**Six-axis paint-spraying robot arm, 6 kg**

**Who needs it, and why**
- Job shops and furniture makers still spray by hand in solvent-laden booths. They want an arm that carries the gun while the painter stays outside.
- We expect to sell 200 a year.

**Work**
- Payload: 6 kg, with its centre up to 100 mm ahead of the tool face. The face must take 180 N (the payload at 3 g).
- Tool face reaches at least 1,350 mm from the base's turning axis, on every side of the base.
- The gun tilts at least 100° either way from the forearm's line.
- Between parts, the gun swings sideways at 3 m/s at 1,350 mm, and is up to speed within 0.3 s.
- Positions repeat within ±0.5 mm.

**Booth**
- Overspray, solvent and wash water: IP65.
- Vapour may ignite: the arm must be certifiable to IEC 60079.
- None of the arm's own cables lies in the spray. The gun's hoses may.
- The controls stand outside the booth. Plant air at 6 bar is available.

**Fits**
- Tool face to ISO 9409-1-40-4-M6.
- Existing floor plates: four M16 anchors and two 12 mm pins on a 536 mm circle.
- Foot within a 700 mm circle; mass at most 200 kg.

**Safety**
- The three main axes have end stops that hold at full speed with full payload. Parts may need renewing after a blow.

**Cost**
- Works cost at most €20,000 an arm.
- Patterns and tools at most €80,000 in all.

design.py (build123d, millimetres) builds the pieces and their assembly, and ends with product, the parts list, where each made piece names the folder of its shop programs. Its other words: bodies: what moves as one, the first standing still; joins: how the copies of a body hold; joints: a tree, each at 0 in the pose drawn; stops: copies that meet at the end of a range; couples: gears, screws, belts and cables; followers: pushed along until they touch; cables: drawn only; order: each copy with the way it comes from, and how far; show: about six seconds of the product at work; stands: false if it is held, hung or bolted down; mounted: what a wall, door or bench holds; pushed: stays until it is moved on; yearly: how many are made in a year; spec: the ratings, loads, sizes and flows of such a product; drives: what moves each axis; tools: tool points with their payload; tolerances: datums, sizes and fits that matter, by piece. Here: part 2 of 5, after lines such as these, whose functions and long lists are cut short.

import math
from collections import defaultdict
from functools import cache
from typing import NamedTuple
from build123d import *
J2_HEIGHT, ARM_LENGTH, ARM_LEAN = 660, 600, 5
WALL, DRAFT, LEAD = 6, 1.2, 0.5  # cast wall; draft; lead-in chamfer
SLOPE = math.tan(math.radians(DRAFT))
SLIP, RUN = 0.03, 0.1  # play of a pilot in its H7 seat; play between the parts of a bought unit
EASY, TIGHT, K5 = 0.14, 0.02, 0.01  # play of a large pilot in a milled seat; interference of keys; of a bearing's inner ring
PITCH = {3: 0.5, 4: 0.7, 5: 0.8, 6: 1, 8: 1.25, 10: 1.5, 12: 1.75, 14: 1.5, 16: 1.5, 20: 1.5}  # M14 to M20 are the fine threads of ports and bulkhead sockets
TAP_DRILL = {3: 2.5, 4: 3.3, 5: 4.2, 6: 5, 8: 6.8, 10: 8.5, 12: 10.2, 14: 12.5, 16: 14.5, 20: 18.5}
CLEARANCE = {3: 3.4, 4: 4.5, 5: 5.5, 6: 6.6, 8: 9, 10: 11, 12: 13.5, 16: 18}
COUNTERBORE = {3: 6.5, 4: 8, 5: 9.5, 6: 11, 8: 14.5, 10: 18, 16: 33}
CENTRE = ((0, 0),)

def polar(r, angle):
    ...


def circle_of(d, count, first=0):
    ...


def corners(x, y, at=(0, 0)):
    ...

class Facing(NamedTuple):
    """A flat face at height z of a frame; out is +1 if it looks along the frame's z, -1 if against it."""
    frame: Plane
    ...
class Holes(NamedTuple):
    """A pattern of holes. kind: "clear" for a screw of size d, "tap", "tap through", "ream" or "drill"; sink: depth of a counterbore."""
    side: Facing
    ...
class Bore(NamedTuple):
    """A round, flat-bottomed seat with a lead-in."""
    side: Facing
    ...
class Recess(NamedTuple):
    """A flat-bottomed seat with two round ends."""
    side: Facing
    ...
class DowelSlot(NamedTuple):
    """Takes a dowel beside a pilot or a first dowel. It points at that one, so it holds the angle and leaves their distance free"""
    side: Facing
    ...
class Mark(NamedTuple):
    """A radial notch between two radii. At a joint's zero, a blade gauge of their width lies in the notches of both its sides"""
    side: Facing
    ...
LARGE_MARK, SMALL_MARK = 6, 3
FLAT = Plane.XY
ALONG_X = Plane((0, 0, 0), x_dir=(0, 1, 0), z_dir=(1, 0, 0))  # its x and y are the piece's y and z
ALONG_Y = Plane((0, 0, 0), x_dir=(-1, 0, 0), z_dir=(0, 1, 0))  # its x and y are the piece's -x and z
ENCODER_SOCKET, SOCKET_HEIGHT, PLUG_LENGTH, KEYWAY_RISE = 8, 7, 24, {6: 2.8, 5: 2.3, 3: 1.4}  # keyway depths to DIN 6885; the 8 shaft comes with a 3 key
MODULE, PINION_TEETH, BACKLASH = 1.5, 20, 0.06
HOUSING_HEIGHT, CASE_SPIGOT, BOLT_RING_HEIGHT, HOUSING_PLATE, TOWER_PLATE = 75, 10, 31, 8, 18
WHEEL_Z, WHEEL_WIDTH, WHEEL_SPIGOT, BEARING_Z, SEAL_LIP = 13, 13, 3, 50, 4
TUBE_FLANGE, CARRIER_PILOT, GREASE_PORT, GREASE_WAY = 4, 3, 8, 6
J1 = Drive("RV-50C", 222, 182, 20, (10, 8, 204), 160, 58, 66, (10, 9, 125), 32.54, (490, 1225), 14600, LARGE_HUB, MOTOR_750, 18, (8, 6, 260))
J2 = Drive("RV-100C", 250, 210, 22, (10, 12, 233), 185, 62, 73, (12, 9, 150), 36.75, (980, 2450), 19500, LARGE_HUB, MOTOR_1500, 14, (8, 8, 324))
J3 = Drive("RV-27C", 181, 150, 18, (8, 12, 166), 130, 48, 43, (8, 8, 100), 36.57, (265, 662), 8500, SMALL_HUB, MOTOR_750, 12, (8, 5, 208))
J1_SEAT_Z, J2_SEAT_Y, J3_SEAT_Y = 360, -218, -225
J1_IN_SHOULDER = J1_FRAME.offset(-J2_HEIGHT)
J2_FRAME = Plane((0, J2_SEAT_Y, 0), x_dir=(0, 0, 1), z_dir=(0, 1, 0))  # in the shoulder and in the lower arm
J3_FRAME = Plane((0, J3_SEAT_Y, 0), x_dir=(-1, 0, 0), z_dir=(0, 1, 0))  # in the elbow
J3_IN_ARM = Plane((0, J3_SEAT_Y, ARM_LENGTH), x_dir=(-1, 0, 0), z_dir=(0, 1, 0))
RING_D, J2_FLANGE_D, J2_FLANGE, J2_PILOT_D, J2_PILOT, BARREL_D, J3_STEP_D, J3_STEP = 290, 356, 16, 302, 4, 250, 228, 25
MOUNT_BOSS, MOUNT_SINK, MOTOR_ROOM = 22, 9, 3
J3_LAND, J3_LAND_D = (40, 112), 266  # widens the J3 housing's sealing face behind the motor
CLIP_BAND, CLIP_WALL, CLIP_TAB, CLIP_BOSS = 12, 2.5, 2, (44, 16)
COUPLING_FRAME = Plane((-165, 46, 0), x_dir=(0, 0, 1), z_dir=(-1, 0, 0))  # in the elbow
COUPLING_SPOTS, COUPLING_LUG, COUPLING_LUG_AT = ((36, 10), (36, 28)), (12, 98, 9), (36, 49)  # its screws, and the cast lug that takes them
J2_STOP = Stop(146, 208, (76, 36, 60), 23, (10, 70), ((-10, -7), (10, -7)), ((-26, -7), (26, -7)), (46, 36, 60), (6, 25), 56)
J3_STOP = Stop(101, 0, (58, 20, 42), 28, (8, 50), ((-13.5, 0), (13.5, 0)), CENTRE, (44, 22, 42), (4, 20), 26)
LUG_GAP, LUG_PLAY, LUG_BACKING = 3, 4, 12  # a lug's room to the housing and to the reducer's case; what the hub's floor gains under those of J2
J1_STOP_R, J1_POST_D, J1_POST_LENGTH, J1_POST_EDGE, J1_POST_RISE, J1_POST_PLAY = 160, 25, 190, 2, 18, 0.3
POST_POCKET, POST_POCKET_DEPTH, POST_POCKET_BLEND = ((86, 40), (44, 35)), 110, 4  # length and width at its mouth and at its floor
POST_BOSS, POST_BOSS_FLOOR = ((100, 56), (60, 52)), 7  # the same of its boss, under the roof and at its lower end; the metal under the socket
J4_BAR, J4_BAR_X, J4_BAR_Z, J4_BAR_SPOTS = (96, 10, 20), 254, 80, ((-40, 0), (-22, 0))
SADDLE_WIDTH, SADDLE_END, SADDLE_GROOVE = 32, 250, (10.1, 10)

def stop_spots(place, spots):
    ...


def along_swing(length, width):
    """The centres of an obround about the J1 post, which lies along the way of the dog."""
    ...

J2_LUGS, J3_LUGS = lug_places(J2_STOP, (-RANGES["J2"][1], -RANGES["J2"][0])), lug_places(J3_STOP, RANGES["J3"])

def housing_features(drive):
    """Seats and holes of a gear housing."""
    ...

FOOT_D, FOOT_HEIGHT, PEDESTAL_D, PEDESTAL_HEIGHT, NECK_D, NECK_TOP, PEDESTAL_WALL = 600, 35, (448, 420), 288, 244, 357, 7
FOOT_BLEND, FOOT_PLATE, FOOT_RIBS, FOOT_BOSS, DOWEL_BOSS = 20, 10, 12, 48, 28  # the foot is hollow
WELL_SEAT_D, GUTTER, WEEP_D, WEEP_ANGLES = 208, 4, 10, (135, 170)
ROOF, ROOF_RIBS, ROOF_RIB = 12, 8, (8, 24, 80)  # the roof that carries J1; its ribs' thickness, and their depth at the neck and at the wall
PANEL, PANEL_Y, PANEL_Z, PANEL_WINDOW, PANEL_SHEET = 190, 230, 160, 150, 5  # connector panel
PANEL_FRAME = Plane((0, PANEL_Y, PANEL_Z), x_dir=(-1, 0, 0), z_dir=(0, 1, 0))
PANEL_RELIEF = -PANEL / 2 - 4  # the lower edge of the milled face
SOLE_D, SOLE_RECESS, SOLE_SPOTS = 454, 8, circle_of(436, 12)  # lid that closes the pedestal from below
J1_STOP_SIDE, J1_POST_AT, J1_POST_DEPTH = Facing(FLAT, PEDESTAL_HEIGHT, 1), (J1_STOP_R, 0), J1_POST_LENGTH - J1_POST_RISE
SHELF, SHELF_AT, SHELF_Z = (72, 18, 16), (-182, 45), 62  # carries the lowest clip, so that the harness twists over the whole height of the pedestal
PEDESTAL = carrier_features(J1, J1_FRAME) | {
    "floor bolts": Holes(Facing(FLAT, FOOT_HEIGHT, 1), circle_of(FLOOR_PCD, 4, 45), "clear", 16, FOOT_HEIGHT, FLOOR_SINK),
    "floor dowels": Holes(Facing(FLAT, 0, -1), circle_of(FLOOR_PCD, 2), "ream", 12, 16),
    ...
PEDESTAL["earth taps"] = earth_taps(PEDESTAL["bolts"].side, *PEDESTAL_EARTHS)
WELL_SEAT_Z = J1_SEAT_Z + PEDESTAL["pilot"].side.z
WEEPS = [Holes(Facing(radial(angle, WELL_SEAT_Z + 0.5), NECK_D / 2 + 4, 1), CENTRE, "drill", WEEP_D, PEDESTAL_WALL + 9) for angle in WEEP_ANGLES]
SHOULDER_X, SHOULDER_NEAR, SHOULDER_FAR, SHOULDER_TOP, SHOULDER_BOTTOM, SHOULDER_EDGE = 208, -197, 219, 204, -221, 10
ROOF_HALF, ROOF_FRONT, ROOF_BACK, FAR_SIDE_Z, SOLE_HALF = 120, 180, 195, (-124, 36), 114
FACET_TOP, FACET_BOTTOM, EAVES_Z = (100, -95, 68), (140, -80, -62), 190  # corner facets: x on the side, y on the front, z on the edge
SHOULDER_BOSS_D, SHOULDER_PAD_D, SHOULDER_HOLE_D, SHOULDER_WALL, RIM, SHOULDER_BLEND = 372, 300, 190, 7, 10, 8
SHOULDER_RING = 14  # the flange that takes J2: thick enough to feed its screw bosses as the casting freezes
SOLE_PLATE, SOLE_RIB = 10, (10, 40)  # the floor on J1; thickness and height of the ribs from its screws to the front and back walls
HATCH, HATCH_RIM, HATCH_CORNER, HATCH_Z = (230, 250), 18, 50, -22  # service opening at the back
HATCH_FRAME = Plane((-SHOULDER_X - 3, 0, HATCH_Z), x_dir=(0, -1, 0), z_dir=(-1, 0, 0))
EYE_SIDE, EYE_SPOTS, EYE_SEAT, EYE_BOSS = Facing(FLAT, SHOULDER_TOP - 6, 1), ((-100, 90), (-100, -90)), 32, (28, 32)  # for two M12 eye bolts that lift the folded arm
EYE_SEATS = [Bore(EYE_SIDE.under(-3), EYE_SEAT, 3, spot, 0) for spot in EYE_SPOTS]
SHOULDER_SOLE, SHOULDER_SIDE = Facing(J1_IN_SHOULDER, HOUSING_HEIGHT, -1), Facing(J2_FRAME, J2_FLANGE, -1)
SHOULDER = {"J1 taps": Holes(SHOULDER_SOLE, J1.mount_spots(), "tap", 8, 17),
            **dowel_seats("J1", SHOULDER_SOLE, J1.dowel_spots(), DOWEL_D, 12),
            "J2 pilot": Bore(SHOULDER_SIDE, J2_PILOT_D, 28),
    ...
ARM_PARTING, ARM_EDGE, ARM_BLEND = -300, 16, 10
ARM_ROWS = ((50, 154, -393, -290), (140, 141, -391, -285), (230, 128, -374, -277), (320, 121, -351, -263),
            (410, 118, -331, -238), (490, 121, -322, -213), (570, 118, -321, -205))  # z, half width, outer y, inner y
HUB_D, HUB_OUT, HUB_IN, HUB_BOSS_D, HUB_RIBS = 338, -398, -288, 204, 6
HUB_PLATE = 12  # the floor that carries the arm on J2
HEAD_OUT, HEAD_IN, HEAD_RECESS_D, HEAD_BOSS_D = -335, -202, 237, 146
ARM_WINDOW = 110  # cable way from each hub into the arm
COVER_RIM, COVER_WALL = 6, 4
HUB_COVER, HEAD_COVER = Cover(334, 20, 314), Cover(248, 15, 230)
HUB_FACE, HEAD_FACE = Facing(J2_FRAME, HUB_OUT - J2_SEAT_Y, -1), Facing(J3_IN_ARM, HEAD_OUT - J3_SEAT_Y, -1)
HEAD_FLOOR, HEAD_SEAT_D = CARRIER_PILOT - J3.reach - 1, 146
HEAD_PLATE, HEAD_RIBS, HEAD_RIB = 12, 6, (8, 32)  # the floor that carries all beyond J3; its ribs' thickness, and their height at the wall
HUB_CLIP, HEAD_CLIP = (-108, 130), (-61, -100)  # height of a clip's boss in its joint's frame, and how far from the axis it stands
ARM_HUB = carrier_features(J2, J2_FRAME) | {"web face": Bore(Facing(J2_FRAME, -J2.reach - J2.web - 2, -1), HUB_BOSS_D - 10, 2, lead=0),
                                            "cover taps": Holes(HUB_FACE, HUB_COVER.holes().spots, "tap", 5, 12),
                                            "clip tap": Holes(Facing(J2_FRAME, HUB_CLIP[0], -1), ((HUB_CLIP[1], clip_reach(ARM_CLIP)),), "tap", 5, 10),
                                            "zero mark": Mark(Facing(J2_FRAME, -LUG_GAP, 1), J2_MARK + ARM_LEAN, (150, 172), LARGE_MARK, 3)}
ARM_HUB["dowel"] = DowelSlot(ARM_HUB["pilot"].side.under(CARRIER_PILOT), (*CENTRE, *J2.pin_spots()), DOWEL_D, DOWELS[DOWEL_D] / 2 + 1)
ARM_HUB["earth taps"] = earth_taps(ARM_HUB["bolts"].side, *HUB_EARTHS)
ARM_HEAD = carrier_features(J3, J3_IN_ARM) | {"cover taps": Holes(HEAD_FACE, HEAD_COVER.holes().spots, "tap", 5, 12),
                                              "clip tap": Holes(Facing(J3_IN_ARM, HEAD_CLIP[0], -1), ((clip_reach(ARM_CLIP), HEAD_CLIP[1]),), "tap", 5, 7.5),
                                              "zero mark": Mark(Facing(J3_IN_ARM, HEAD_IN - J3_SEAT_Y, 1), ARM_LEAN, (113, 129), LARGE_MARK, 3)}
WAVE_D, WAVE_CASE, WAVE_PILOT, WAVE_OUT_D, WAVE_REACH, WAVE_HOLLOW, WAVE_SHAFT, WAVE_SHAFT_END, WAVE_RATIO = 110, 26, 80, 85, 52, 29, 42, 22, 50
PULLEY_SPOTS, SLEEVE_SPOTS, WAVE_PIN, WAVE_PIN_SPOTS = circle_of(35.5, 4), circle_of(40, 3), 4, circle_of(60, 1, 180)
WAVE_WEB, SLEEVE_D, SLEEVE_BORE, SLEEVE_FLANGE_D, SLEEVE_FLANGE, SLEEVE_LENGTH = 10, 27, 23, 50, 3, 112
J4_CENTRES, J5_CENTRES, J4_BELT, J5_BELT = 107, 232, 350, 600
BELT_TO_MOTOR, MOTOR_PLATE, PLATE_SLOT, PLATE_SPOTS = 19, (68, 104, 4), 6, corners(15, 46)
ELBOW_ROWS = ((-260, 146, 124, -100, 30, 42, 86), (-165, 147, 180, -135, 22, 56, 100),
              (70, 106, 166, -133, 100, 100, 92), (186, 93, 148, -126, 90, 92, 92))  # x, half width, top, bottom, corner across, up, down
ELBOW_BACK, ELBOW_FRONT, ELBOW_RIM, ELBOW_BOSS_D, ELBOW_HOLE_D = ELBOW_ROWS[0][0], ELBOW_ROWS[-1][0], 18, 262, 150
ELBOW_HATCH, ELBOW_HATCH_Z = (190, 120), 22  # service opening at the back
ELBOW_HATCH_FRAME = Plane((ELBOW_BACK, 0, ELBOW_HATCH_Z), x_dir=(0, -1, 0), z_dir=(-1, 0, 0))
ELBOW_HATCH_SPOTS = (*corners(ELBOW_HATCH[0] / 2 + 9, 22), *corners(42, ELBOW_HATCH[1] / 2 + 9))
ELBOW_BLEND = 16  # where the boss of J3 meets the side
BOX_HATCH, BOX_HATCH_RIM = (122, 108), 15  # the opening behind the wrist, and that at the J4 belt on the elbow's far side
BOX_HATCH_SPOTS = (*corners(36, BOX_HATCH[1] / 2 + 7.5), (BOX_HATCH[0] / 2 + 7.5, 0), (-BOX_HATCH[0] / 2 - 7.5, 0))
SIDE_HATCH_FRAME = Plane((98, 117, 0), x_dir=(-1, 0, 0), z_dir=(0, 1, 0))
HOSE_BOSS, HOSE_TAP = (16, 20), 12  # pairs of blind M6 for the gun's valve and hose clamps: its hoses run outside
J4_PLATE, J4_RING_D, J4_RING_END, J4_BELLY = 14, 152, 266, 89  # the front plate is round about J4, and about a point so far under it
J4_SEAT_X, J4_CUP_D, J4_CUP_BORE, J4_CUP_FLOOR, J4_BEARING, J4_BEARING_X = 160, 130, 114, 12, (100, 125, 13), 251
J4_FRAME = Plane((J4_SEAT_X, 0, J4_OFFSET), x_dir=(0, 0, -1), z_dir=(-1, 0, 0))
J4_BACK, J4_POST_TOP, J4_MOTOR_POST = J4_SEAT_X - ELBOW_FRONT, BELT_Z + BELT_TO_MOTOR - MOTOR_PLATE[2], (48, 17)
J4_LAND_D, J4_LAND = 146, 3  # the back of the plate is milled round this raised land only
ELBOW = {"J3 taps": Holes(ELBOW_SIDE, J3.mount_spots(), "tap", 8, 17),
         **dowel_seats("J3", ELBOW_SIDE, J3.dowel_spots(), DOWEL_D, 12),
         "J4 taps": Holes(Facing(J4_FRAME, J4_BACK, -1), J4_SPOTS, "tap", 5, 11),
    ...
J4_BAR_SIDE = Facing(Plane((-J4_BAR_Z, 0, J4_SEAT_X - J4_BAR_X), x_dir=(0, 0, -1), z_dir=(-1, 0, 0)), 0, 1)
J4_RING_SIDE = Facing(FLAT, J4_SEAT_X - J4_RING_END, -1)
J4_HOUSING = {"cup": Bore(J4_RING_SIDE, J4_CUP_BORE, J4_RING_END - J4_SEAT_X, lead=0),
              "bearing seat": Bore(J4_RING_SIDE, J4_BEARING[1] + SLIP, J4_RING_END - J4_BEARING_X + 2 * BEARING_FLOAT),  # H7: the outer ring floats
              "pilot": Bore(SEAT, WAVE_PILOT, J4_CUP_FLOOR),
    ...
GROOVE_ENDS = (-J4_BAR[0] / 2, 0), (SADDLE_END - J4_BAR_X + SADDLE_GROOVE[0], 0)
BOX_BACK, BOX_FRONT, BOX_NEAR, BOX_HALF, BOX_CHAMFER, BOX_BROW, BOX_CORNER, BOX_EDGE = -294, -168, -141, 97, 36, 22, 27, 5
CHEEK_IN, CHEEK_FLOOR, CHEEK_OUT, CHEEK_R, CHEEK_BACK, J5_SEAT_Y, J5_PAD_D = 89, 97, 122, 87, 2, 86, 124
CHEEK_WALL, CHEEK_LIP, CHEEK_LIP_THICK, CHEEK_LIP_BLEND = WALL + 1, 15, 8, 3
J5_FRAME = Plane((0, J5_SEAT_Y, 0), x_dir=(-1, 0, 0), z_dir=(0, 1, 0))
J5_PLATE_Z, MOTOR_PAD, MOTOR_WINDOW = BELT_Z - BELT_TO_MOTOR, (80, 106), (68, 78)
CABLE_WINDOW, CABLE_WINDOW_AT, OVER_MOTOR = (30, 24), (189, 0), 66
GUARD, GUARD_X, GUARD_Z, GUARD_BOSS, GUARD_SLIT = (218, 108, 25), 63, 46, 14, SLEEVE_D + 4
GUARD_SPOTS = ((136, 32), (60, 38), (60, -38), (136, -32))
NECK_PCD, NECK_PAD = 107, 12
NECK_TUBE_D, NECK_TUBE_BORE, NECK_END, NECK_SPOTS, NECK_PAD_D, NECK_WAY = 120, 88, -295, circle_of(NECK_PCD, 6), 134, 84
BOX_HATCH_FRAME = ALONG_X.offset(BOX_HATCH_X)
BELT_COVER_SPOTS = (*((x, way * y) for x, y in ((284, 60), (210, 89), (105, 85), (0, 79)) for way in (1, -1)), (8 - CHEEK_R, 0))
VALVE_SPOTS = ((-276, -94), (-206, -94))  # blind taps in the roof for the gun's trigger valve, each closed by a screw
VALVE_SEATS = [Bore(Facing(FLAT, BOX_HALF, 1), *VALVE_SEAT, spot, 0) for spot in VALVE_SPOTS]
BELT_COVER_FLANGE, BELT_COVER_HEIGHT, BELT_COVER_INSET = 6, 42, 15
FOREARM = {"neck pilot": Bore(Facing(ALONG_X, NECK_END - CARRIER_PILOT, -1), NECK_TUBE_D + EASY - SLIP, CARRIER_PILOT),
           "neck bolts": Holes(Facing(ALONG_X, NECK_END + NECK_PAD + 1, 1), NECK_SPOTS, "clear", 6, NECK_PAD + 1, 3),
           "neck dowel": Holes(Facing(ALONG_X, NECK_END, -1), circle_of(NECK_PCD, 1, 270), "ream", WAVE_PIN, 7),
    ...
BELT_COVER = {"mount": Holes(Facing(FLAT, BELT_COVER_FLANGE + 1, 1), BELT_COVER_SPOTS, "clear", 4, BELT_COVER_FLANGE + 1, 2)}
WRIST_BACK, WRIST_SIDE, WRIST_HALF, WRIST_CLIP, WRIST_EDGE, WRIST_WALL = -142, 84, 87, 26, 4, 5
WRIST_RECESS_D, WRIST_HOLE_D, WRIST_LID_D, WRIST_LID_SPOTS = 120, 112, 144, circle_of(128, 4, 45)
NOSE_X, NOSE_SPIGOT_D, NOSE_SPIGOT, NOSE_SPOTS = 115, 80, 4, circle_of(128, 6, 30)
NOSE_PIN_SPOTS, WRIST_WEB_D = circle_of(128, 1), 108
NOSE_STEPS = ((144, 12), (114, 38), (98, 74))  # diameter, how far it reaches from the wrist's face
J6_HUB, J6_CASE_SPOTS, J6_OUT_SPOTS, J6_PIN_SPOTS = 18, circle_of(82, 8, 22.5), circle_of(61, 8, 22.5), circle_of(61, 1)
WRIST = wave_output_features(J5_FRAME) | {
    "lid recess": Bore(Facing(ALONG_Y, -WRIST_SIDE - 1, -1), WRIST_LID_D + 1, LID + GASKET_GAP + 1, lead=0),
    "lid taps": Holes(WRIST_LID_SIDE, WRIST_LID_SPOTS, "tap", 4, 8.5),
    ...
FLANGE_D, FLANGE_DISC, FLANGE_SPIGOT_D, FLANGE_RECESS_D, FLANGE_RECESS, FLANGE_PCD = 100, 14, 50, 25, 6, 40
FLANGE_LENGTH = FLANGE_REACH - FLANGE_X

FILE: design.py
FLANGE = {"mount": Holes(Facing(FLAT, FLANGE_DISC, 1), J6_OUT_SPOTS, "clear", 3, FLANGE_DISC - CARRIER_PILOT, 4),
          "dowel": Holes(Facing(FLAT, FLANGE_DISC, 1), J6_PIN_SPOTS, "ream", WAVE_PIN, FLANGE_DISC - CARRIER_PILOT + 1),
          "zero mark": Mark(Facing(FLAT, FLANGE_DISC, 1), 0, (FLANGE_D / 2, FLANGE_D / 2 + 4), SMALL_MARK, FLANGE_DISC),
          "tool taps": Holes(Facing(FLAT, FLANGE_LENGTH, 1), circle_of(FLANGE_PCD, 4, 45), "tap", 6, 10),
          "pin hole": Holes(Facing(FLAT, FLANGE_LENGTH, 1), circle_of(FLANGE_PCD, 1, 90), "ream", 6, 8)}


# ================================================================ sketches and features
def rounded(width, height, radius, at=(0, 0)):
    with BuildSketch() as outline:
        with Locations(at):
            RectangleRounded(width, height, radius)
    return outline.sketch


def slot(start, end, width):
    with BuildSketch() as outline:
        SlotCenterPoint((Vector(start) + Vector(end)) / 2, end, width)
    return outline.sketch


def polygon(points, plane=FLAT):
    """A closed outline through (x, y) or (x, y, corner radius)."""
    with BuildSketch(plane) as outline:
        Polygon(*(p[:2] for p in points), align=None)
        for x, y, radius in (p for p in points if len(p) == 3):
            fillet(outline.vertices().sort_by_distance((x, y, 0))[0], radius)
    return outline.sketch


def turn(*profile, frame=FLAT, mode=Mode.ADD):
    """Revolves an outline of (radius, z) about the frame's z."""
    revolve(frame.location * polygon(profile, Plane.XZ), Axis(frame.origin, frame.z_dir), mode=mode)


def slab(frame, outline, z0, z1, mode=Mode.ADD, draft=0):
    """Extrudes an outline from z0 to z1 of a frame; with draft it narrows toward z1."""
    extrude(frame.offset(z0).location * outline, abs(z1 - z0), dir=frame.z_dir * math.copysign(1, z1 - z0), taper=draft, mode=mode)


def rod(frame, d, z0, z1, spots=CENTRE, mode=Mode.ADD, draft=0):
    """Round bosses or holes from z0 to z1 of a frame; with draft they narrow toward z1."""
    height, side = abs(z1 - z0), Facing(frame, (z0 + z1) / 2, 1 if z1 > z0 else -1)
    with Locations(*(side.at(x, y) for x, y in spots)):
        if draft:
            Cone(d / 2, d / 2 - height * math.tan(math.radians(draft)), height, mode=mode)
        else:
            Cylinder(d / 2, height, mode=mode)


def drilled_depth(holes):
    """How deep the full diameter of the drill goes: past the thread or the reamed length."""
    return holes.depth + {"tap": 3 * PITCH.get(holes.d, 0), "ream": 0.6}.get(holes.kind, 0)


def machine(*features):
    """Cuts seats, hole patterns, dowel slots and zero marks into the part that is being built."""
    for feature in features:
        frame, z, out = feature.side
        if isinstance(feature, (Mark, DowelSlot, Recess)):
            slab(frame, slot(*feature.ends(), feature.width), z + out, z - out * feature.depth, Mode.SUBTRACT)
            continue
        if isinstance(feature, Bore):
            rod(frame, feature.d, z, z - out * feature.depth, [feature.at], Mode.SUBTRACT)
            if feature.lead:
                rod(frame, feature.d + 2 * feature.lead, z, z - out * feature.lead, [feature.at], Mode.SUBTRACT, 45)
            continue
        d = CLEARANCE[feature.d] if feature.kind == "clear" else feature.d
        rod(frame, d, z, z - out * feature.depth, feature.spots, Mode.SUBTRACT)
        if feature.kind in ("tap", "ream"):
            pilot = TAP_DRILL[d] if feature.kind == "tap" else d - 0.2
            rod(frame, pilot, z, z - out * drilled_depth(feature), feature.spots, Mode.SUBTRACT)
        if feature.sink:
            rod(frame, COUNTERBORE[feature.d], z, z - out * feature.sink, feature.spots, Mode.SUBTRACT)


def facet(a, b, c, inside=(0, 0, 0)):
    """The plane through three corners, looking away from the point inside."""
    normal = (Vector(b) - Vector(a)).cross(Vector(c) - Vector(a))
    return Plane(a, z_dir=normal if normal.dot(Vector(a) - Vector(inside)) > 0 else -normal)


def faceted(facets, edge, wall=0):
    """The block that the facets enclose, with rounded edges; with wall, the room inside it."""
    radius = max(edge - wall, 3)
    with BuildPart() as block:
        Box(1500, 1500, 1500)
        for plane in facets:
            split(bisect_by=plane.offset(-wall - radius), keep=Keep.BOTTOM)
        offset(amount=radius, kind=Kind.ARC)
    return block.part


def gear_outline(teeth):
    """Involute spur teeth, 20 degrees, with a tooth on +x."""
    pitch, pressure = MODULE * teeth / 2, math.radians(20)
    base, root, tip = pitch * math.cos(pressure), pitch - 1.25 * MODULE, pitch + MODULE

    def half(r):
        roll = math.acos(min(base / r, 1))
        return math.degrees((math.pi * MODULE / 2 - BACKLASH) / (2 * pitch) + math.tan(pressure) - pressure - math.tan(roll) + roll)

    with BuildLine() as tooth:
        for way in (1, -1):
            ThreePointArc(*(polar(r, way * half(r)) for r in (max(base, root), pitch, tip)))
            if base > root:
                Line(polar(root, way * half(root)), polar(base, way * half(base)))
        ThreePointArc(*(polar(tip, way * half(tip)) for way in (-1, 0, 1)))
        ThreePointArc(*(polar(root, a) for a in (half(root), 180 / teeth, 360 / teeth - half(root))))
    return Face(Wire([edge.rotate(Axis.Z, k * 360 / teeth) for k in range(teeth) for edge in tooth.edges()]))


def motor_opening(frame, drive, d, z0, z1):
    """The cored opening through which a main drive's motor, sockets and cables enter a casting."""
    size = drive.motor.square + 2 * MOTOR_ROOM
    rod(frame, d, z0, z1)
    slab(frame, rounded(size, size, drive.motor.square / 10 + MOTOR_ROOM, (drive.hub.offset, 0)), z0, z1)
    slab(frame, rounded(30, size + 2 * SOCKET_HEIGHT, 6, (drive.hub.offset, 0)), z0, z1)


def lug_outline(place, stop, drive, d, more=0):
    """A stop lug: from just outside the reducer's case out to a diameter; with more, the backing that spreads its blow."""
    return polygon(stop_spots(place, corners(stop.lug / 2 + more, stop.pad[1] + more))) & disc(d) - disc(drive.d + 2 * (LUG_PLAY - more))


def ribs(frame, count, outline, thickness, first=0.5):
    """Leaves radial ribs standing in a room; the outline is of (radius, z), and the first rib stands that share of a pitch from x."""
    for k in range(count):
        slab(Plane(frame.location * Rot(90, 0, 0) * Rot(0, (k + first) * 360 / count, 0)), polygon(outline), -thickness / 2, thickness / 2, Mode.SUBTRACT)


# ================================================================ castings
# Each is a skin less a room. With stock, the two give the raw casting, with so much on its machined faces.
@cache
def pedestal_skin(stock=0):
    foot, (low, high), neck = FOOT_D / 2, (d / 2 for d in PEDESTAL_D), NECK_D / 2
    with BuildPart() as skin:
        turn((0, -stock), (foot + stock * SLOPE, -stock), (foot - FOOT_HEIGHT * SLOPE, FOOT_HEIGHT, 4), (low, FOOT_HEIGHT, FOOT_BLEND), (high, PEDESTAL_HEIGHT, 12),
             (neck + 1, PEDESTAL_HEIGHT, 20), (neck - 0.5, NECK_TOP, 2), (0, NECK_TOP))
        top = PANEL_Z + PANEL / 2 + 4
        slab(FLAT, rounded(PANEL + 14, 120, 6, (0, PANEL_Y - 54)), FOOT_HEIGHT - 5, top, draft=DRAFT)
        if not stock:
            slab(PANEL_FRAME, rounded(2 * PANEL, PANEL + 30, 1, (0, PANEL_RELIEF + PANEL / 2 + 15)), 0, 10, Mode.SUBTRACT)
    return skin.part


def round_post(sizes, depths):
    """The pocket of the J1 post, or its boss: it tapers between two obrounds, each so deep under the roof's top."""
    sections = [Pos(0, 0, PEDESTAL_HEIGHT - deep) * slot(*along_swing(*size), size[1]) for size, deep in zip(sizes, depths)]
    with BuildPart() as body:
        loft(sections, ruled=True)
        fillet(body.faces().sort_by(Axis.Z)[0].edges(), POST_POCKET_BLEND)
    return body.part


def post_pocket():
    return round_post(POST_POCKET, (0, POST_POCKET_DEPTH))


@cache
def pedestal_room(stock=0):
    (low, high), roof = (d / 2 - PEDESTAL_WALL for d in PEDESTAL_D), PEDESTAL_HEIGHT - ROOF
    web, seat, gutter = PEDESTAL["bolts"].side.z + J1_SEAT_Z, WELL_SEAT_D / 2, WELL_SEAT_Z - GUTTER
    well, tube = NECK_D / 2 - PEDESTAL_WALL, J1.hub.tube[0] / 2 - stock
    with BuildPart() as room:
        turn((low + 10, -stock), (FOOT_D / 2 - 9, -stock), (FOOT_D / 2 - 9, FOOT_HEIGHT - FOOT_PLATE, 4), (low + 10, FOOT_HEIGHT - FOOT_PLATE, 4))
        with PolarLocations(0, FOOT_RIBS // 2, 15, 180):
            Box(FOOT_D, PEDESTAL_WALL, 2 * FOOT_HEIGHT, mode=Mode.SUBTRACT)
        rod(FLAT, FOOT_BOSS, -stock, FOOT_HEIGHT, PEDESTAL["floor bolts"].spots, Mode.SUBTRACT)
        rod(FLAT, DOWEL_BOSS, -stock, FOOT_HEIGHT, PEDESTAL["floor dowels"].spots, Mode.SUBTRACT)
        turn((0, -stock), (low + 1, -stock), (low, FOOT_HEIGHT), (high, roof, 6), (well, roof, 6), (well - 13, web + 5, 4), (92, web + 5, 3),
             (87 - stock, web - stock), (tube, web - stock), (tube, WELL_SEAT_Z + stock), (seat - stock / 2, WELL_SEAT_Z + stock),
             (seat + GUTTER / 2, gutter, 2), (well, gutter, 2), (well, NECK_TOP), (0, NECK_TOP))
        rod(FLAT, 12, -stock, SOLE_RECESS + 14, SOLE_SPOTS, Mode.SUBTRACT)
        ribs(FLAT, ROOF_RIBS, ((94, web + 8), (94, web), (well, roof - ROOF_RIB[1], 6), (low, roof - ROOF_RIB[2]), (low, roof + 2), (well + 4, roof + 2)), ROOF_RIB[0])
        add(round_post(POST_BOSS, (ROOF, J1_POST_DEPTH + POST_BOSS_FLOOR)), mode=Mode.SUBTRACT)
        slab(ALONG_Y, polygon(((-J1_STOP_R, roof + 2), (-low, roof + 2), (-low, roof - J1_POST_DEPTH - 20), (-J1_STOP_R, roof - J1_POST_DEPTH + 8))), -5, 5, Mode.SUBTRACT)
        slab(FLAT, rounded(*SHELF[:2], 6, SHELF_AT), SHELF_Z, SHELF_Z + SHELF[2], Mode.SUBTRACT)
        slab(PANEL_FRAME, rounded(PANEL_WINDOW, PANEL_WINDOW, 10), -70, 8)
        slab(PANEL_FRAME, rounded(PANEL - 10, PANEL + 28, 10, (0, -18)), -70, -15)
    return room.part


def make_pedestal():
    with BuildPart() as pedestal:
        add(pedestal_skin())
        add(pedestal_room(), mode=Mode.SUBTRACT)
        add(post_pocket(), mode=Mode.SUBTRACT)
        machine(*PEDESTAL.values(), *WEEPS)
    return pedestal.part


@cache
def housing_skin(drive, stock=0):
    """A gear housing: bolt ring, cup, and the tower under the motor; J1 and J3 have an outer wall, J2 a flange."""
    top, ring = HOUSING_HEIGHT + stock, drive.case_bolts[2] / 2 + 11
    cup, tower, foot = MODULE * drive.hub.teeth / 2 + 13, drive.motor.square + 6, J3_STEP + 2 if drive == J3 else 10
    centre = ((ring - 1, BOLT_RING_HEIGHT, 4), (cup + 1.5, BOLT_RING_HEIGHT + 8, 6), (cup, top), (0, top))
    with BuildPart() as skin:
        if drive == J2:
            flange, pilot = J2_FLANGE_D / 2, J2_PILOT_D / 2 - EASY / 2 + stock
            step = J2_FLANGE + J2_PILOT
            turn((0, -stock), (flange + stock * SLOPE, -stock), (flange - (J2_FLANGE + stock) * SLOPE, J2_FLANGE + stock), (pilot, J2_FLANGE + stock),
                 (pilot, step), (ring + 1.5, step), (ring + 1, J2_FLANGE + J2_PILOT + 4), *centre)
            slab(FLAT, rounded(tower, tower, 13, (drive.hub.offset, 0)), foot, top, draft=DRAFT)
            boss = rounded(32, J2_STOP.block[0] - 4, 6, (J2_STOP.r - 10, 0)).rotate(Axis.Z, J2_STOP.angle)
            slab(FLAT, boss & disc(J2_PILOT_D - 2), foot, BOLT_RING_HEIGHT + 2, draft=DRAFT)
        else:
            outer, step = (RING_D / 2, 0) if drive == J1 else (BARREL_D / 2, J3_STEP)
            lip = outer - (top - step) * SLOPE
            base = ((outer + stock * SLOPE, -stock),) if drive == J1 else ((J3_STEP_D / 2 - 0.6 - stock * SLOPE, -stock), (J3_STEP_D / 2, step), (outer, step))
            floor = ((lip - WALL - 1.5, 12, 3), (ring, 12, 3), *centre) if drive == J1 else ((lip - WALL - 1, BOLT_RING_HEIGHT, 3), *centre[1:])
            turn((0, -stock), *base, (lip, top), (outer - (HOUSING_HEIGHT - step) * SLOPE - WALL + stock * SLOPE, top), *floor)
            boss = rounded(60, MOUNT_BOSS, MOUNT_BOSS / 2 - 1, (drive.mount[2] / 2 + 30 - MOUNT_BOSS / 2, 0)) & disc(2 * outer - 4)
            for x, y in drive.mount_spots() + drive.dowel_spots():
                slab(FLAT, boss.rotate(Axis.Z, math.degrees(math.atan2(y, x))), foot, top, draft=DRAFT)
            slab(FLAT, rounded(tower + 40, tower, 13, (drive.hub.offset + 20, 0)) & disc(2 * outer - 4), foot, top, draft=DRAFT)
            if drive == J3:
                slab(FLAT, rounded(*J3_LAND, 6, (outer, 0)) & disc(J3_LAND_D), step, top, draft=DRAFT)
    return skin.part


@cache
def housing_room(drive, stock=0):
    hub, roof = drive.hub, HOUSING_HEIGHT - HOUSING_PLATE
    mouth, chamber, boss = drive.pilot / 2 - 6, MODULE * hub.teeth / 2 + 7, hub.bearing[1] / 2 + 7
    with BuildPart() as room:
        turn((0, -stock), (mouth, -stock), (mouth, BOLT_RING_HEIGHT - 13, 4), (chamber, BOLT_RING_HEIGHT - 5, 3), (chamber, roof, 4), (boss, roof, 3),
             (boss, BEARING_Z - stock), (hub.tube[0] / 2 - 2, BEARING_Z - stock), (hub.tube[0] / 2 - 2, HOUSING_HEIGHT + stock), (0, HOUSING_HEIGHT + stock))
        slab(FLAT, rounded(60, drive.motor.square - 14, 16, (1.5 * hub.offset - 30, 0)), BOLT_RING_HEIGHT, HOUSING_HEIGHT - TOWER_PLATE)
        rod(FLAT, 3 * drive.motor.screw, BOLT_RING_HEIGHT + 14, roof + 1, drive.motor.spots(hub.offset), Mode.SUBTRACT)
    return room.part


def make_housing(drive):
    with BuildPart() as housing:
        add(housing_skin(drive))
        add(housing_room(drive), mode=Mode.SUBTRACT)
        machine(*housing_features(drive).values())
    return housing.part


def make_j1_housing():
    return make_housing(J1)


def make_j2_housing():
    return make_housing(J2)


def make_j3_housing():
    return make_housing(J3)


def shoulder_facets():
    near, far, top, bottom = SHOULDER_NEAR, SHOULDER_FAR, SHOULDER_TOP, SHOULDER_BOTTOM
    lean, facets = SHOULDER_X * SLOPE, []
    for x, roof in ((SHOULDER_X, ROOF_FRONT), (-SHOULDER_X, ROOF_BACK)):
        way = math.copysign(1, x)
        facets += [facet((x, 0, 0), (x, 1, 0), (x, 0, 1)),
                   facet((0, 0, top), (0, 1, top), (x, 0, roof if x < 0 else top - lean)),
                   facet((0, 0, bottom), (0, 1, bottom), (x, 0, bottom + lean)),
                   facet((0, near, 0), (0, near, 1), (x, near + lean, 0)),
                   facet((0, far, 0), (0, far, 1), (x, far - lean, 0)),
                   facet((0, ROOF_HALF, top), (0, far, FAR_SIDE_Z[1]), (x, far - 1.3 * lean, FAR_SIDE_Z[1])),
                   facet((0, SOLE_HALF, bottom), (0, far, FAR_SIDE_Z[0]), (x, far - 1.5 * lean, FAR_SIDE_Z[0])),
                   facet((0, -ROOF_HALF, top), (0, near, EAVES_Z), (x, -ROOF_HALF, roof)),
                   facet((way * FACET_TOP[0], near, EAVES_Z - 10), (x, FACET_TOP[1], ROOF_FRONT), (x, near, FACET_TOP[2])),
                   facet((way * FACET_BOTTOM[0], near, bottom), (x, FACET_BOTTOM[1], bottom), (x, near, FACET_BOTTOM[2]))]
    return [*facets, facet((45, 0, top - 1), (45, 1, top - 1), (SHOULDER_X, 0, ROOF_FRONT))]


def hatch_outline(size, rim=0):
    return rounded(size[0] + 2 * rim, size[1] + 2 * rim, (HATCH_CORNER if size == HATCH else 20) + rim)

@cache
def shoulder_skin(stock=0):
    with BuildPart() as skin:
        add(faceted(shoulder_facets(), SHOULDER_EDGE))
        rod(J2_FRAME, SHOULDER_BOSS_D, J2_FLANGE - 2 * SHOULDER_BLEND, J2_FLANGE + 30)
        foot = skin.edges(Select.LAST).filter_by(lambda edge: edge.geom_type in (GeomType.ELLIPSE, GeomType.BSPLINE))
        fillet(foot.filter_by(lambda edge: abs(math.hypot((edge @ 0.5).X, (edge @ 0.5).Z) - SHOULDER_BOSS_D / 2) < RUN), SHOULDER_BLEND)
        split(bisect_by=J2_FRAME.offset(J2_FLANGE - stock), keep=Keep.TOP)
        rod(J1_IN_SHOULDER, SHOULDER_PAD_D, HOUSING_HEIGHT - stock, HOUSING_HEIGHT + 45)
        slab(HATCH_FRAME, hatch_outline(HATCH, HATCH_RIM + 1), -6, stock, draft=3)
    return skin.part


@cache
def shoulder_room(stock=0):
    side, sole = J2_FLANGE, HOUSING_HEIGHT
    with BuildPart() as room:
        add(faceted(shoulder_facets(), SHOULDER_EDGE, SHOULDER_WALL))
        rod(J2_FRAME, SHOULDER_BOSS_D - 3 * SHOULDER_WALL, side + SHOULDER_RING, side + 30)
        slab(HATCH_FRAME, hatch_outline(HATCH, HATCH_RIM - 3), -WALL, -20)
        rod(J2_FRAME, 18, side, side + 24, J2.mount_spots() + J2.dowel_spots(), Mode.SUBTRACT)
        rod(J1_IN_SHOULDER, SHOULDER_PAD_D - 2 * SHOULDER_WALL, sole + SOLE_PLATE, sole + 55)
        rod(J1_IN_SHOULDER, 18, sole, sole + 25, J1.mount_spots(), Mode.SUBTRACT)
        for x, y in (spot for spot in J1.mount_spots() if abs(spot[0]) > 1):
            wall, floor = math.copysign(SHOULDER_X, x), SHOULDER_SOLE.at().position.Z
            toe, crest = x - math.copysign(SOLE_RIB[1] - SOLE_PLATE, x), floor + SOLE_RIB[1]
            rib = polygon(((toe, floor), (wall, floor), (wall, crest), (x, crest), (toe, floor + SOLE_PLATE)))
            slab(ALONG_Y, rib, y - SOLE_RIB[0] / 2, y + SOLE_RIB[0] / 2, Mode.SUBTRACT)
            rod(FLAT, MOUNT_BOSS, floor, crest, ((x, y),), Mode.SUBTRACT)
        rod(FLAT, EYE_BOSS[0], SHOULDER_TOP, EYE_SIDE.z - EYE_BOSS[1], EYE_SPOTS, Mode.SUBTRACT)
        rod(J2_FRAME, J2_PILOT_D - 6, side - stock, side + 30)
        motor_opening(J1_IN_SHOULDER, J1, SHOULDER_HOLE_D, sole - stock, sole + 30)
        slab(HATCH_FRAME, hatch_outline(HATCH), stock, -20)
    return room.part


def make_shoulder():
    with BuildPart() as shoulder:
        add(shoulder_skin())
        add(shoulder_room(), mode=Mode.SUBTRACT)
        machine(*EYE_SEATS, *SHOULDER.values())
    return shoulder.part


def arm_beam(wall=0):
    """The swept beam between the two hubs; it is widest on the parting."""
    sections = []
    for z, half, outer, inner in ARM_ROWS:
        half, outer, inner, radius = half - wall, outer + wall, inner - wall, ARM_EDGE - wall
        out_x, in_x = half - (ARM_PARTING - outer) * SLOPE, half - (inner - ARM_PARTING) * SLOPE
        in_radius = min(radius, inner - ARM_PARTING - 1)
        sections.append(polygon(((half, ARM_PARTING), (in_x, inner, in_radius), (-in_x, inner, in_radius), (-half, ARM_PARTING),
                                 (-out_x, outer, radius), (out_x, outer, radius)), FLAT.offset(z)))
    with BuildPart() as beam:
        loft(sections)
    return beam.part


@cache
def arm_skin(stock=0):
    """Both hubs are drawn long, blended into the beam, and then cut to length; the inner side of the J2 hub lies below the beam's, and has no blend."""
    hub_in, head_at, beam, spare = HUB_IN - J2_SEAT_Y, ((0, ARM_LENGTH),), arm_beam(), 4 * ARM_BLEND
    round_hub = polygon(corners(HUB_D / 2 + spare, HUB_D / 2 + spare))
    with BuildPart() as inner_side:
        add(beam)
        slab(ALONG_Y, round_hub, ARM_PARTING, 0, Mode.INTERSECT)
        rod(ALONG_Y, HUB_D, ARM_PARTING, HUB_IN, draft=DRAFT)
    with BuildPart() as skin:
        add(beam)
        for end in (HUB_OUT - spare, HUB_IN + spare):
            rod(ALONG_Y, HUB_D, ARM_PARTING, end, draft=DRAFT)
        for end in (HEAD_OUT - stock, HEAD_IN + spare):
            rod(ALONG_Y, BARREL_D + 2, ARM_PARTING, end, head_at, draft=DRAFT)
        fillet(skin.faces().filter_by(GeomType.CONE).edges().filter_by(GeomType.BSPLINE), ARM_BLEND)
        split(bisect_by=ALONG_Y.offset(HUB_OUT - stock), keep=Keep.TOP)
        split(bisect_by=ALONG_Y.offset(HEAD_IN), keep=Keep.BOTTOM)
        slab(ALONG_Y, round_hub, ARM_PARTING, 0, Mode.SUBTRACT)
        add(inner_side.part)
        rod(J2_FRAME, HUB_BOSS_D, hub_in - 1, ARM_HUB["pilot"].side.z + stock, draft=5)
        for place in J2_LUGS:
            slab(J2_FRAME, lug_outline(place, J2_STOP, J2, HUB_D - 3), hub_in - 1, -LUG_GAP, draft=DRAFT)
    return skin.part


@cache
def arm_room(stock=0):
    hub_web, head_web, head_seat = ARM_HUB["bolts"].side.z, ARM_HEAD["bolts"].side.z, ARM_HEAD["pilot"].side.z + stock
    hub, head, back = HUB_D / 2 - WALL - 2, BARREL_D / 2 - WALL, HEAD_FLOOR - HEAD_PLATE
    floor, recess = HUB_IN - J2_SEAT_Y - HUB_PLATE, ARM_HUB["web face"]
    with BuildPart() as hub_room:
        turn((0, HUB_FACE.z - stock), (hub, HUB_FACE.z - stock), (hub, floor, 4), (HUB_BOSS_D / 2, floor),
             (HUB_BOSS_D / 2 + floor - recess.side.z, recess.side.z), (0, recess.side.z), frame=J2_FRAME)
        ribs(J2_FRAME, HUB_RIBS, ((HUB_BOSS_D / 2 + 4, hub_web), (hub + 2, hub_web - 55), (hub + 2, hub_web)), WALL)
        for place in J2_LUGS:
            slab(J2_FRAME, lug_outline(place, J2_STOP, J2, HUB_D, LUG_BACKING), hub_web, hub_web - LUG_BACKING, Mode.SUBTRACT)
        rod(J2_FRAME, 18, HUB_FACE.z - stock, HUB_FACE.z + 19, ARM_HUB["cover taps"].spots, Mode.SUBTRACT)
    with BuildPart() as head_room:
        turn((0, HEAD_FACE.z - stock), (head, HEAD_FACE.z - stock), (head, back, 6), (HEAD_BOSS_D / 2, back),
             (HEAD_BOSS_D / 2 - back + head_web - stock, head_web - stock), (0, head_web - stock), frame=J3_IN_ARM)
        ribs(J3_IN_ARM, HEAD_RIBS, ((HEAD_BOSS_D / 2 + 1, back), (head + 2, back - HEAD_RIB[1]), (head + 2, back)), HEAD_RIB[0], 0)
        rod(J3_IN_ARM, 18, HEAD_FACE.z - stock, HEAD_FACE.z + 17, ARM_HEAD["cover taps"].spots, Mode.SUBTRACT)
    with BuildPart() as room:
        add(arm_beam(WALL))
        rod(J2_FRAME, HUB_D - 2, 0, HUB_FACE.z, mode=Mode.SUBTRACT)
        rod(J3_IN_ARM, BARREL_D, 40, HEAD_FACE.z, mode=Mode.SUBTRACT)
        add(hub_room.part)
        add(head_room.part)
        slab(FLAT, rounded(ARM_WINDOW, 72, 12, (0, -338)), hub - 25, HUB_D / 2 + 12)
        slab(FLAT, rounded(ARM_WINDOW, 31, 12, (0, -299)), ARM_LENGTH - BARREL_D / 2 - 3, ARM_LENGTH - head + 25)
        slab(J2_FRAME, rounded(*CLIP_BOSS[::-1], 6, (HUB_CLIP[1], 7)), hub_web, HUB_CLIP[0], Mode.SUBTRACT)
        slab(J3_IN_ARM, rounded(*CLIP_BOSS, 6, (7, HEAD_CLIP[1])), HEAD_FLOOR, HEAD_CLIP[0], Mode.SUBTRACT)
        turn((0, head_seat), (HEAD_SEAT_D / 2 - 1 - stock, head_seat), (HEAD_SEAT_D / 2, HEAD_FLOOR), (HEAD_RECESS_D / 2, HEAD_FLOOR),
             (HEAD_RECESS_D / 2, HEAD_IN - J3_SEAT_Y), (0, HEAD_IN - J3_SEAT_Y), frame=J3_IN_ARM)
        for place in J3_LUGS:
            slab(J3_IN_ARM, lug_outline(place, J3_STOP, J3, HEAD_RECESS_D + WALL), HEAD_FLOOR - 1, -LUG_GAP, Mode.SUBTRACT)
        rod(J3_IN_ARM, J3.hub.tube[0] - 6, head_web - 5, head_seat + 2)
    return room.part


def make_lower_arm():
    with BuildPart() as arm:
        add(arm_skin())
        add(arm_room(), mode=Mode.SUBTRACT)
        machine(*ARM_HUB.values(), *ARM_HEAD.values())
    return arm.part


def cover_body(cover, wall=0, stock=0):
    """The dome of a hub cover; with wall, the hollow under it."""
    r, sphere = cover.d / 2, (cover.d ** 2 / 4 + cover.dome ** 2) / (2 * cover.dome)
    edge = r - 18 if wall else r - COVER_RIM * SLOPE
    apex = COVER_RIM + cover.dome - wall
    with BuildPart() as body:
        with BuildSketch(Plane.XZ):
            with BuildLine():
                rim = (edge, apex - sphere + math.sqrt(sphere ** 2 - edge ** 2))
                Polyline((0, apex), (0, -stock), (edge + 2 if wall else r + stock * SLOPE, -stock), rim)
                RadiusArc(rim, (0, apex), -sphere)
            make_face()
        revolve(axis=Axis.Z)
    return body.part


def make_cover(cover):
    with BuildPart() as dome:
        add(cover_body(cover))
        add(cover_body(cover, COVER_WALL), mode=Mode.SUBTRACT)
        machine(cover.holes())
    return dome.part


def make_hub_cover():
    return make_cover(HUB_COVER)


def make_head_cover():
    return make_cover(HEAD_COVER)


def elbow_section(row, inset=0, x=None):
    """Flat top, rounded shoulders, sides that lean in from the parting, and a round belly."""
    _, half, top, bottom, across, up, down = row
    half, top, bottom, across, up, down = half - inset, top - inset, bottom + inset, across - inset, up - inset, down - inset
    high, low = half - top * SLOPE, half + bottom * SLOPE
    with BuildSketch(ALONG_X.offset(row[0] if x is None else x)) as section:
        with BuildLine():
            for way in (1, -1):
                upper, lower = (way * (high + up * SLOPE), top - up), (way * (low + down * SLOPE), bottom + down)
                Bezier((way * (half - across), top), (way * high, top), upper, weights=(1, 0.5 ** 0.5, 1))
                Polyline(upper, (way * half, 0), lower)
                Bezier(lower, (way * low, bottom), (way * 3, bottom), weights=(1, 0.5 ** 0.5, 1))
            Line((half - across, top), (across - half, top))
            Line((3, bottom), (-3, bottom))
        make_face()
    return section.sketch


def side_pad(inset=0):
    """The pad round the elbow's side opening; it narrows from the parting."""
    half, high = (size / 2 + BOX_HATCH_RIM + 2 - inset for size in BOX_HATCH)
    top, corner = half - high * SLOPE, 37 - inset
    return polygon(((half, 0), (top, high, corner), (-top, high, corner), (-half, 0), (-top, -high, corner), (top, -high, corner)))


@cache
def elbow_skin(stock=0):
    with BuildPart() as skin:
        loft([elbow_section(row) for row in ELBOW_ROWS], ruled=True)
        rod(J3_FRAME, ELBOW_BOSS_D, HOUSING_HEIGHT - 2 * ELBOW_BLEND, -J3_SEAT_Y - 20)
        boss = skin.faces().filter_by(GeomType.CYLINDER).sort_by(SortBy.AREA)[-1]
        fillet(boss.edges().filter_by(GeomType.BSPLINE), ELBOW_BLEND)
        split(bisect_by=J3_FRAME.offset(HOUSING_HEIGHT - stock), keep=Keep.TOP)
        slab(SIDE_HATCH_FRAME, side_pad(), stock, -45)
        if stock:
            extrude(elbow_section(ELBOW_ROWS[0]), stock, dir=(-1, 0, 0))
            extrude(elbow_section(ELBOW_ROWS[-1]), stock, dir=(1, 0, 0))
    return skin.part


@cache
def elbow_room(stock=0):
    side = HOUSING_HEIGHT
    with BuildPart() as room:
        loft([elbow_section(row, WALL) for row in ELBOW_ROWS], ruled=True)
        rod(J3_FRAME, ELBOW_BOSS_D - 2 * WALL - 2, side - 2 * ELBOW_BLEND, -J3_SEAT_Y - 26)
        boss = room.faces().filter_by(GeomType.CYLINDER).sort_by(SortBy.AREA)[-1]
        fillet(boss.edges().filter_by(GeomType.BSPLINE), ELBOW_BLEND)  # the wall stays even under the blend
        rod(J3_FRAME, ELBOW_BOSS_D + 2 * ELBOW_BLEND, side - 2 * ELBOW_BLEND, side + RIM, mode=Mode.SUBTRACT)
        split(bisect_by=ALONG_X.offset(ELBOW_FRONT - ELBOW_RIM), keep=Keep.BOTTOM)
        split(bisect_by=ALONG_X.offset(ELBOW_BACK + WALL), keep=Keep.TOP)
        rod(J3_FRAME, MOUNT_BOSS, side, side + 27, J3.mount_spots() + J3.dowel_spots(), Mode.SUBTRACT)
        rod(ELBOW_HATCH_FRAME, 16, 0, -18, ELBOW_HATCH_SPOTS, Mode.SUBTRACT)
        rod(ELBOW_HATCH_FRAME, HOSE_BOSS[0], 0, -HOSE_BOSS[1], ELBOW["hose taps"].spots, Mode.SUBTRACT)
        slab(COUPLING_FRAME, rounded(*COUPLING_LUG[:2], 5, COUPLING_LUG_AT), 0, -COUPLING_LUG[2], Mode.SUBTRACT)
        slab(SIDE_HATCH_FRAME, side_pad(WALL), -14, -45)
        rod(SIDE_HATCH_FRAME, 13, 0, -15, BOX_HATCH_SPOTS, Mode.SUBTRACT)
        slab(SIDE_HATCH_FRAME, hatch_outline(BOX_HATCH), stock, -20)
        motor_opening(J3_FRAME, J3, ELBOW_HOLE_D, side - stock, side + 30)
        slab(ELBOW_HATCH_FRAME, hatch_outline(ELBOW_HATCH), stock, -20)
        extrude(elbow_section(ELBOW_ROWS[-1], ELBOW_RIM - 1, ELBOW_FRONT + stock), ELBOW_RIM + stock + 4, dir=(-1, 0, 0))
    return room.part


def make_elbow():
    with BuildPart() as elbow:
        add(elbow_skin())
        add(elbow_room(), mode=Mode.SUBTRACT)
        machine(*ELBOW.values())
    return elbow.part


@cache
def j4_housing_skin(stock=0):
    """The elbow's front plate, with the ring before it and the cup of the J4 unit behind it, in the frame of J4."""
    front, land, cup, back = J4_BACK - J4_PLATE, J4_BACK + J4_LAND, J4_CUP_D / 2, J4_FRAME.location.inverse()
    steps = ((-stock * SLOPE, -stock), ((J4_PLATE - 2) * SLOPE, J4_PLATE - 2), (2, J4_PLATE))
    with BuildPart() as skin:
        loft([back * elbow_section(ELBOW_ROWS[-1], inset, ELBOW_FRONT + x) for inset, x in steps], ruled=True)
        rod(FLAT, J4_RING_D + 2, front + 1, J4_RING_SIDE.z - stock, draft=DRAFT)
        slab(FLAT, rounded(30, SADDLE_WIDTH, 4, (14.5 - J4_BAR_Z - SADDLE_GROOVE[1], 0)), front + 1, J4_SEAT_X - SADDLE_END, draft=DRAFT)
        slab(FLAT, j4_land(), J4_BACK, land)
        turn((0, J4_BACK), (cup + 6, J4_BACK), (cup + 6, land), (cup + 1, land, 4), (cup, J4_CUP_FLOOR), (0, J4_CUP_FLOOR))
        for way in (1, -1):
            slab(FLAT, rounded(*J4_MOTOR_POST, 6, (J4_CENTRES, way * PLATE_SPOTS[0][1])), J4_BACK, J4_POST_TOP + stock, draft=DRAFT)
    return skin.part


def j4_land(more=0):
    return slot((0, 0), (J4_BELLY, 0), J4_LAND_D + 2 * more)


def make_j4_housing():
    with BuildPart() as housing:
        add(j4_housing_skin())
        slab(J4_BAR_SIDE.frame, slot(*GROOVE_ENDS, SADDLE_GROOVE[0]), 0, J4_BAR[2], Mode.SUBTRACT)
        machine(*J4_HOUSING.values())
    return housing.part


def box_facets():
    inside, lean, facets = (BOX_BACK / 2 + BOX_FRONT / 2, 0, 0), BOX_HALF * SLOPE, []
    for z in (BOX_HALF, -BOX_HALF):
        way = math.copysign(1, z)
        facets += [facet((0, 0, z), (1, 0, z), (0, 1, z), inside),
                   facet((BOX_BACK, 0, 0), (BOX_BACK, 1, 0), (BOX_BACK + lean, 0, z), inside),
                   facet((BOX_FRONT, 0, 0), (BOX_FRONT, 1, 0), (BOX_FRONT - lean, 0, z), inside),
                   facet((0, BOX_NEAR, 0), (1, BOX_NEAR, 0), (0, BOX_NEAR + lean, z), inside),
                   facet((0, BOX_NEAR + BOX_CHAMFER, z), (1, BOX_NEAR + BOX_CHAMFER, z), (0, BOX_NEAR, z - way * BOX_CHAMFER), inside),
                   facet((BOX_FRONT - BOX_BROW, 0, z), (BOX_FRONT - BOX_BROW, 1, z), (BOX_FRONT, 0, z - way * BOX_BROW), inside),
                   facet((BOX_FRONT, BOX_NEAR + BOX_CORNER, 0), (BOX_FRONT - BOX_CORNER, BOX_NEAR, 0), (BOX_FRONT - 1.5 * lean, BOX_NEAR + BOX_CORNER, z), inside)]
    return [*facets, ALONG_Y.offset(CHEEK_OUT + 20)]


def cheek_outline(inset=0, back=CHEEK_BACK):
    """The outline of the belt housing in the frame of J5, which is also that of its cover."""
    half, r, end = BOX_HALF - inset, CHEEK_R - inset, -BOX_BACK - back - inset
    with BuildSketch() as outline:
        with BuildLine():
            FilletPolyline((0, r), (-BOX_FRONT + BOX_BROW, half), (end, half), (end, -half), (-BOX_FRONT + BOX_BROW, -half), (0, -r), radius=6)
            ThreePointArc((0, -r), (-r, 0), (0, r))
        make_face()
    return outline.sketch


@cache
def forearm_skin(stock=0):
    lean = BOX_HALF * SLOPE
    with BuildPart() as cheek:
        slab(ALONG_Y, cheek_outline(back=20), CHEEK_IN - 1, CHEEK_OUT + 10)
        for z in (BOX_HALF, -BOX_HALF):
            split(bisect_by=facet((0, CHEEK_IN, 0), (1, CHEEK_IN, 0), (0, CHEEK_IN + lean, z), (0, CHEEK_OUT, 0)), keep=Keep.BOTTOM)
    with BuildPart() as skin:
        add(faceted(box_facets(), BOX_EDGE))
        add(cheek.part)
        split(bisect_by=ALONG_Y.offset(CHEEK_OUT + stock), keep=Keep.BOTTOM)
        rod(J5_FRAME, J5_PAD_D, -stock, 8)
        rod(ALONG_X, NECK_PAD_D, NECK_END - CARRIER_PILOT - stock, BOX_BACK + 5)
        slab(BOX_HATCH_FRAME, hatch_outline(BOX_HATCH, BOX_HATCH_RIM), stock, -8)
    return skin.part


@cache
def forearm_room(stock=0):
    motor = (J5_CENTRES, 0)
    with BuildPart() as chamber:
        slab(ALONG_Y, cheek_outline(CHEEK_WALL), CHEEK_FLOOR, CHEEK_OUT - CHEEK_LIP_THICK)
        fillet(chamber.faces().sort_by(Axis.Y)[-1].edges(), CHEEK_LIP_BLEND)
        slab(ALONG_Y, cheek_outline(CHEEK_WALL + CHEEK_LIP, CHEEK_BACK - CHEEK_LIP), CHEEK_FLOOR, CHEEK_OUT + stock)
        rod(ALONG_Y, 11, CHEEK_FLOOR, CHEEK_OUT + stock, BELT_COVER_SPOTS, Mode.SUBTRACT)
        slab(J5_FRAME, rounded(*MOTOR_PAD, 5, motor), 0, J5_PLATE_Z + stock, Mode.SUBTRACT)
        rod(J5_FRAME, GUARD_BOSS, 0, FOREARM["guard taps"].side.z, GUARD_SPOTS, Mode.SUBTRACT)
    with BuildPart() as room:
        add(faceted(box_facets(), BOX_EDGE, WALL))
        split(bisect_by=ALONG_Y.offset(CHEEK_IN), keep=Keep.BOTTOM)
        rod(ALONG_X, NECK_PAD_D - 4, BOX_BACK, NECK_END + NECK_PAD, mode=Mode.SUBTRACT)
        rod(FLAT, HOSE_BOSS[0], -BOX_HALF, HOSE_BOSS[1] - BOX_HALF, FOREARM["hose taps"].spots, Mode.SUBTRACT)
        rod(FLAT, 13, BOX_HALF, BOX_HALF - 17, VALVE_SPOTS, Mode.SUBTRACT)
        rod(BOX_HATCH_FRAME, 13, 0, -15, BOX_HATCH_SPOTS, Mode.SUBTRACT)
        add(chamber.part)
        slab(J5_FRAME, rounded(*MOTOR_WINDOW, 8, motor), 0, J5_PLATE_Z + 8)
        slab(J5_FRAME, rounded(*CABLE_WINDOW, 8, (CABLE_WINDOW_AT[0] + 4, 0)), 0, J5_PLATE_Z + 8)
        rod(J5_FRAME, WAVE_PILOT - 6, -stock, J5_PLATE_Z)
        rod(ALONG_X, NECK_WAY, NECK_END - CARRIER_PILOT - stock, BOX_BACK + 20)
        slab(BOX_HATCH_FRAME, hatch_outline(BOX_HATCH), stock, -20)
    return room.part


def make_forearm():
    with BuildPart() as forearm:
        add(forearm_skin())
        add(forearm_room(), mode=Mode.SUBTRACT)
        machine(*VALVE_SEATS, *FOREARM.values())
    return forearm.part


def belt_cover_body(wall=0, stock=0):
    """The hood over the J5 belt; with wall, the hollow under it."""
    inset, top = BELT_COVER_INSET + wall, BELT_COVER_HEIGHT - wall
    with BuildPart() as body:
        loft([Pos(0, 0, z) * cheek_outline(inset + more) for z, more in ((-stock, -0.08 * stock), (top - 5, 3), (top, 8))], ruled=True)
        if not wall:
            loft([Pos(0, 0, z) * cheek_outline(z * SLOPE) for z in (-stock, BELT_COVER_FLANGE)], ruled=True)
    return body.part


def make_belt_cover():
    with BuildPart() as cover:
        add(belt_cover_body())
        add(belt_cover_body(COVER_WALL), mode=Mode.SUBTRACT)
        machine(*BELT_COVER.values())
    return cover.part


def wrist_facets():
    """The wrist box narrows from its far side, where the mould parts."""
    y, lean = WRIST_SIDE - WRIST_EDGE, 100 * SLOPE
    facets = [ALONG_Y.offset(WRIST_SIDE), facet((0, -WRIST_SIDE, 0), (1, -WRIST_SIDE, 0), (0, -WRIST_SIDE, 1)),
              facet((NOSE_X + 5.5, y, 0), (NOSE_X + 5.5, y, 1), (NOSE_X + 5.5 - lean, y - 100, 0)),
              facet((WRIST_BACK, y, 0), (WRIST_BACK, y, 1), (WRIST_BACK + lean, y - 100, 0))]
    for way in (1, -1):
        z = way * WRIST_HALF
        facets += [facet((0, y, z), (1, y, z), (0, y - 100, z - way * lean)),
                   facet((WRIST_BACK + WRIST_CLIP, y, z), (WRIST_BACK, y, z - way * WRIST_CLIP), (WRIST_BACK + WRIST_CLIP + 1.5 * lean, y - 100, z))]
    return facets


@cache
def wrist_skin(stock=0):
    with BuildPart() as skin:
        add(faceted(wrist_facets(), WRIST_EDGE))
        if not stock:
            split(bisect_by=ALONG_X.offset(NOSE_X), keep=Keep.BOTTOM)
    return skin.part


@cache
def wrist_room(stock=0):
    floor, web, recess = WRIST["pilot"].side.z, WRIST["bolts"].side.z, WRIST_RECESS_D / 2
    with BuildPart() as room:
        add(faceted([*wrist_facets(), ALONG_X.offset(NOSE_X)], WRIST_EDGE, WRIST_WALL))
        turn((0, 0), (recess + WRIST_WALL, 0), (recess + WRIST_WALL, web + 4, 4), (WRIST_WEB_D / 2 + 1, web + 2), (WRIST_WEB_D / 2 - stock / 2, web - stock),
             (0, web - stock), frame=J5_FRAME, mode=Mode.SUBTRACT)
        rod(ALONG_Y, WRIST_LID_D + 8, -WRIST_SIDE, 10 - WRIST_SIDE, mode=Mode.SUBTRACT)
        rod(ALONG_Y, 13, -WRIST_SIDE, 19 - WRIST_SIDE, WRIST_LID_SPOTS, Mode.SUBTRACT)
        rod(ALONG_X, NOSE_STEPS[0][0] + 2, NOSE_X, NOSE_X - WRIST["nose taps"].depth, mode=Mode.SUBTRACT)
        turn((0, WRIST_SIDE - J5_SEAT_Y), (recess, WRIST_SIDE - J5_SEAT_Y), (recess, floor + 1.5), (recess - 10, floor + 1.5), (recess - 11, floor + stock + 1.5),
             (0, floor + stock + 1.5), frame=J5_FRAME)
        rod(J5_FRAME, SLEEVE_D - 6, web - 8, floor + 8)
        rod(ALONG_Y, WRIST_HOLE_D, -WRIST_SIDE, 20 - WRIST_SIDE)
        rod(ALONG_X, NOSE_SPIGOT_D - 6, NOSE_X - 15, NOSE_X + 2 * stock)
    return room.part

def make_wrist():
    with BuildPart() as wrist:
        add(wrist_skin())
        add(wrist_room(), mode=Mode.SUBTRACT)
        machine(Bore(WRIST["pilot"].side.under(-1.5), WRIST_RECESS_D - 18, 1.5, lead=0), *WRIST.values())
    return wrist.part
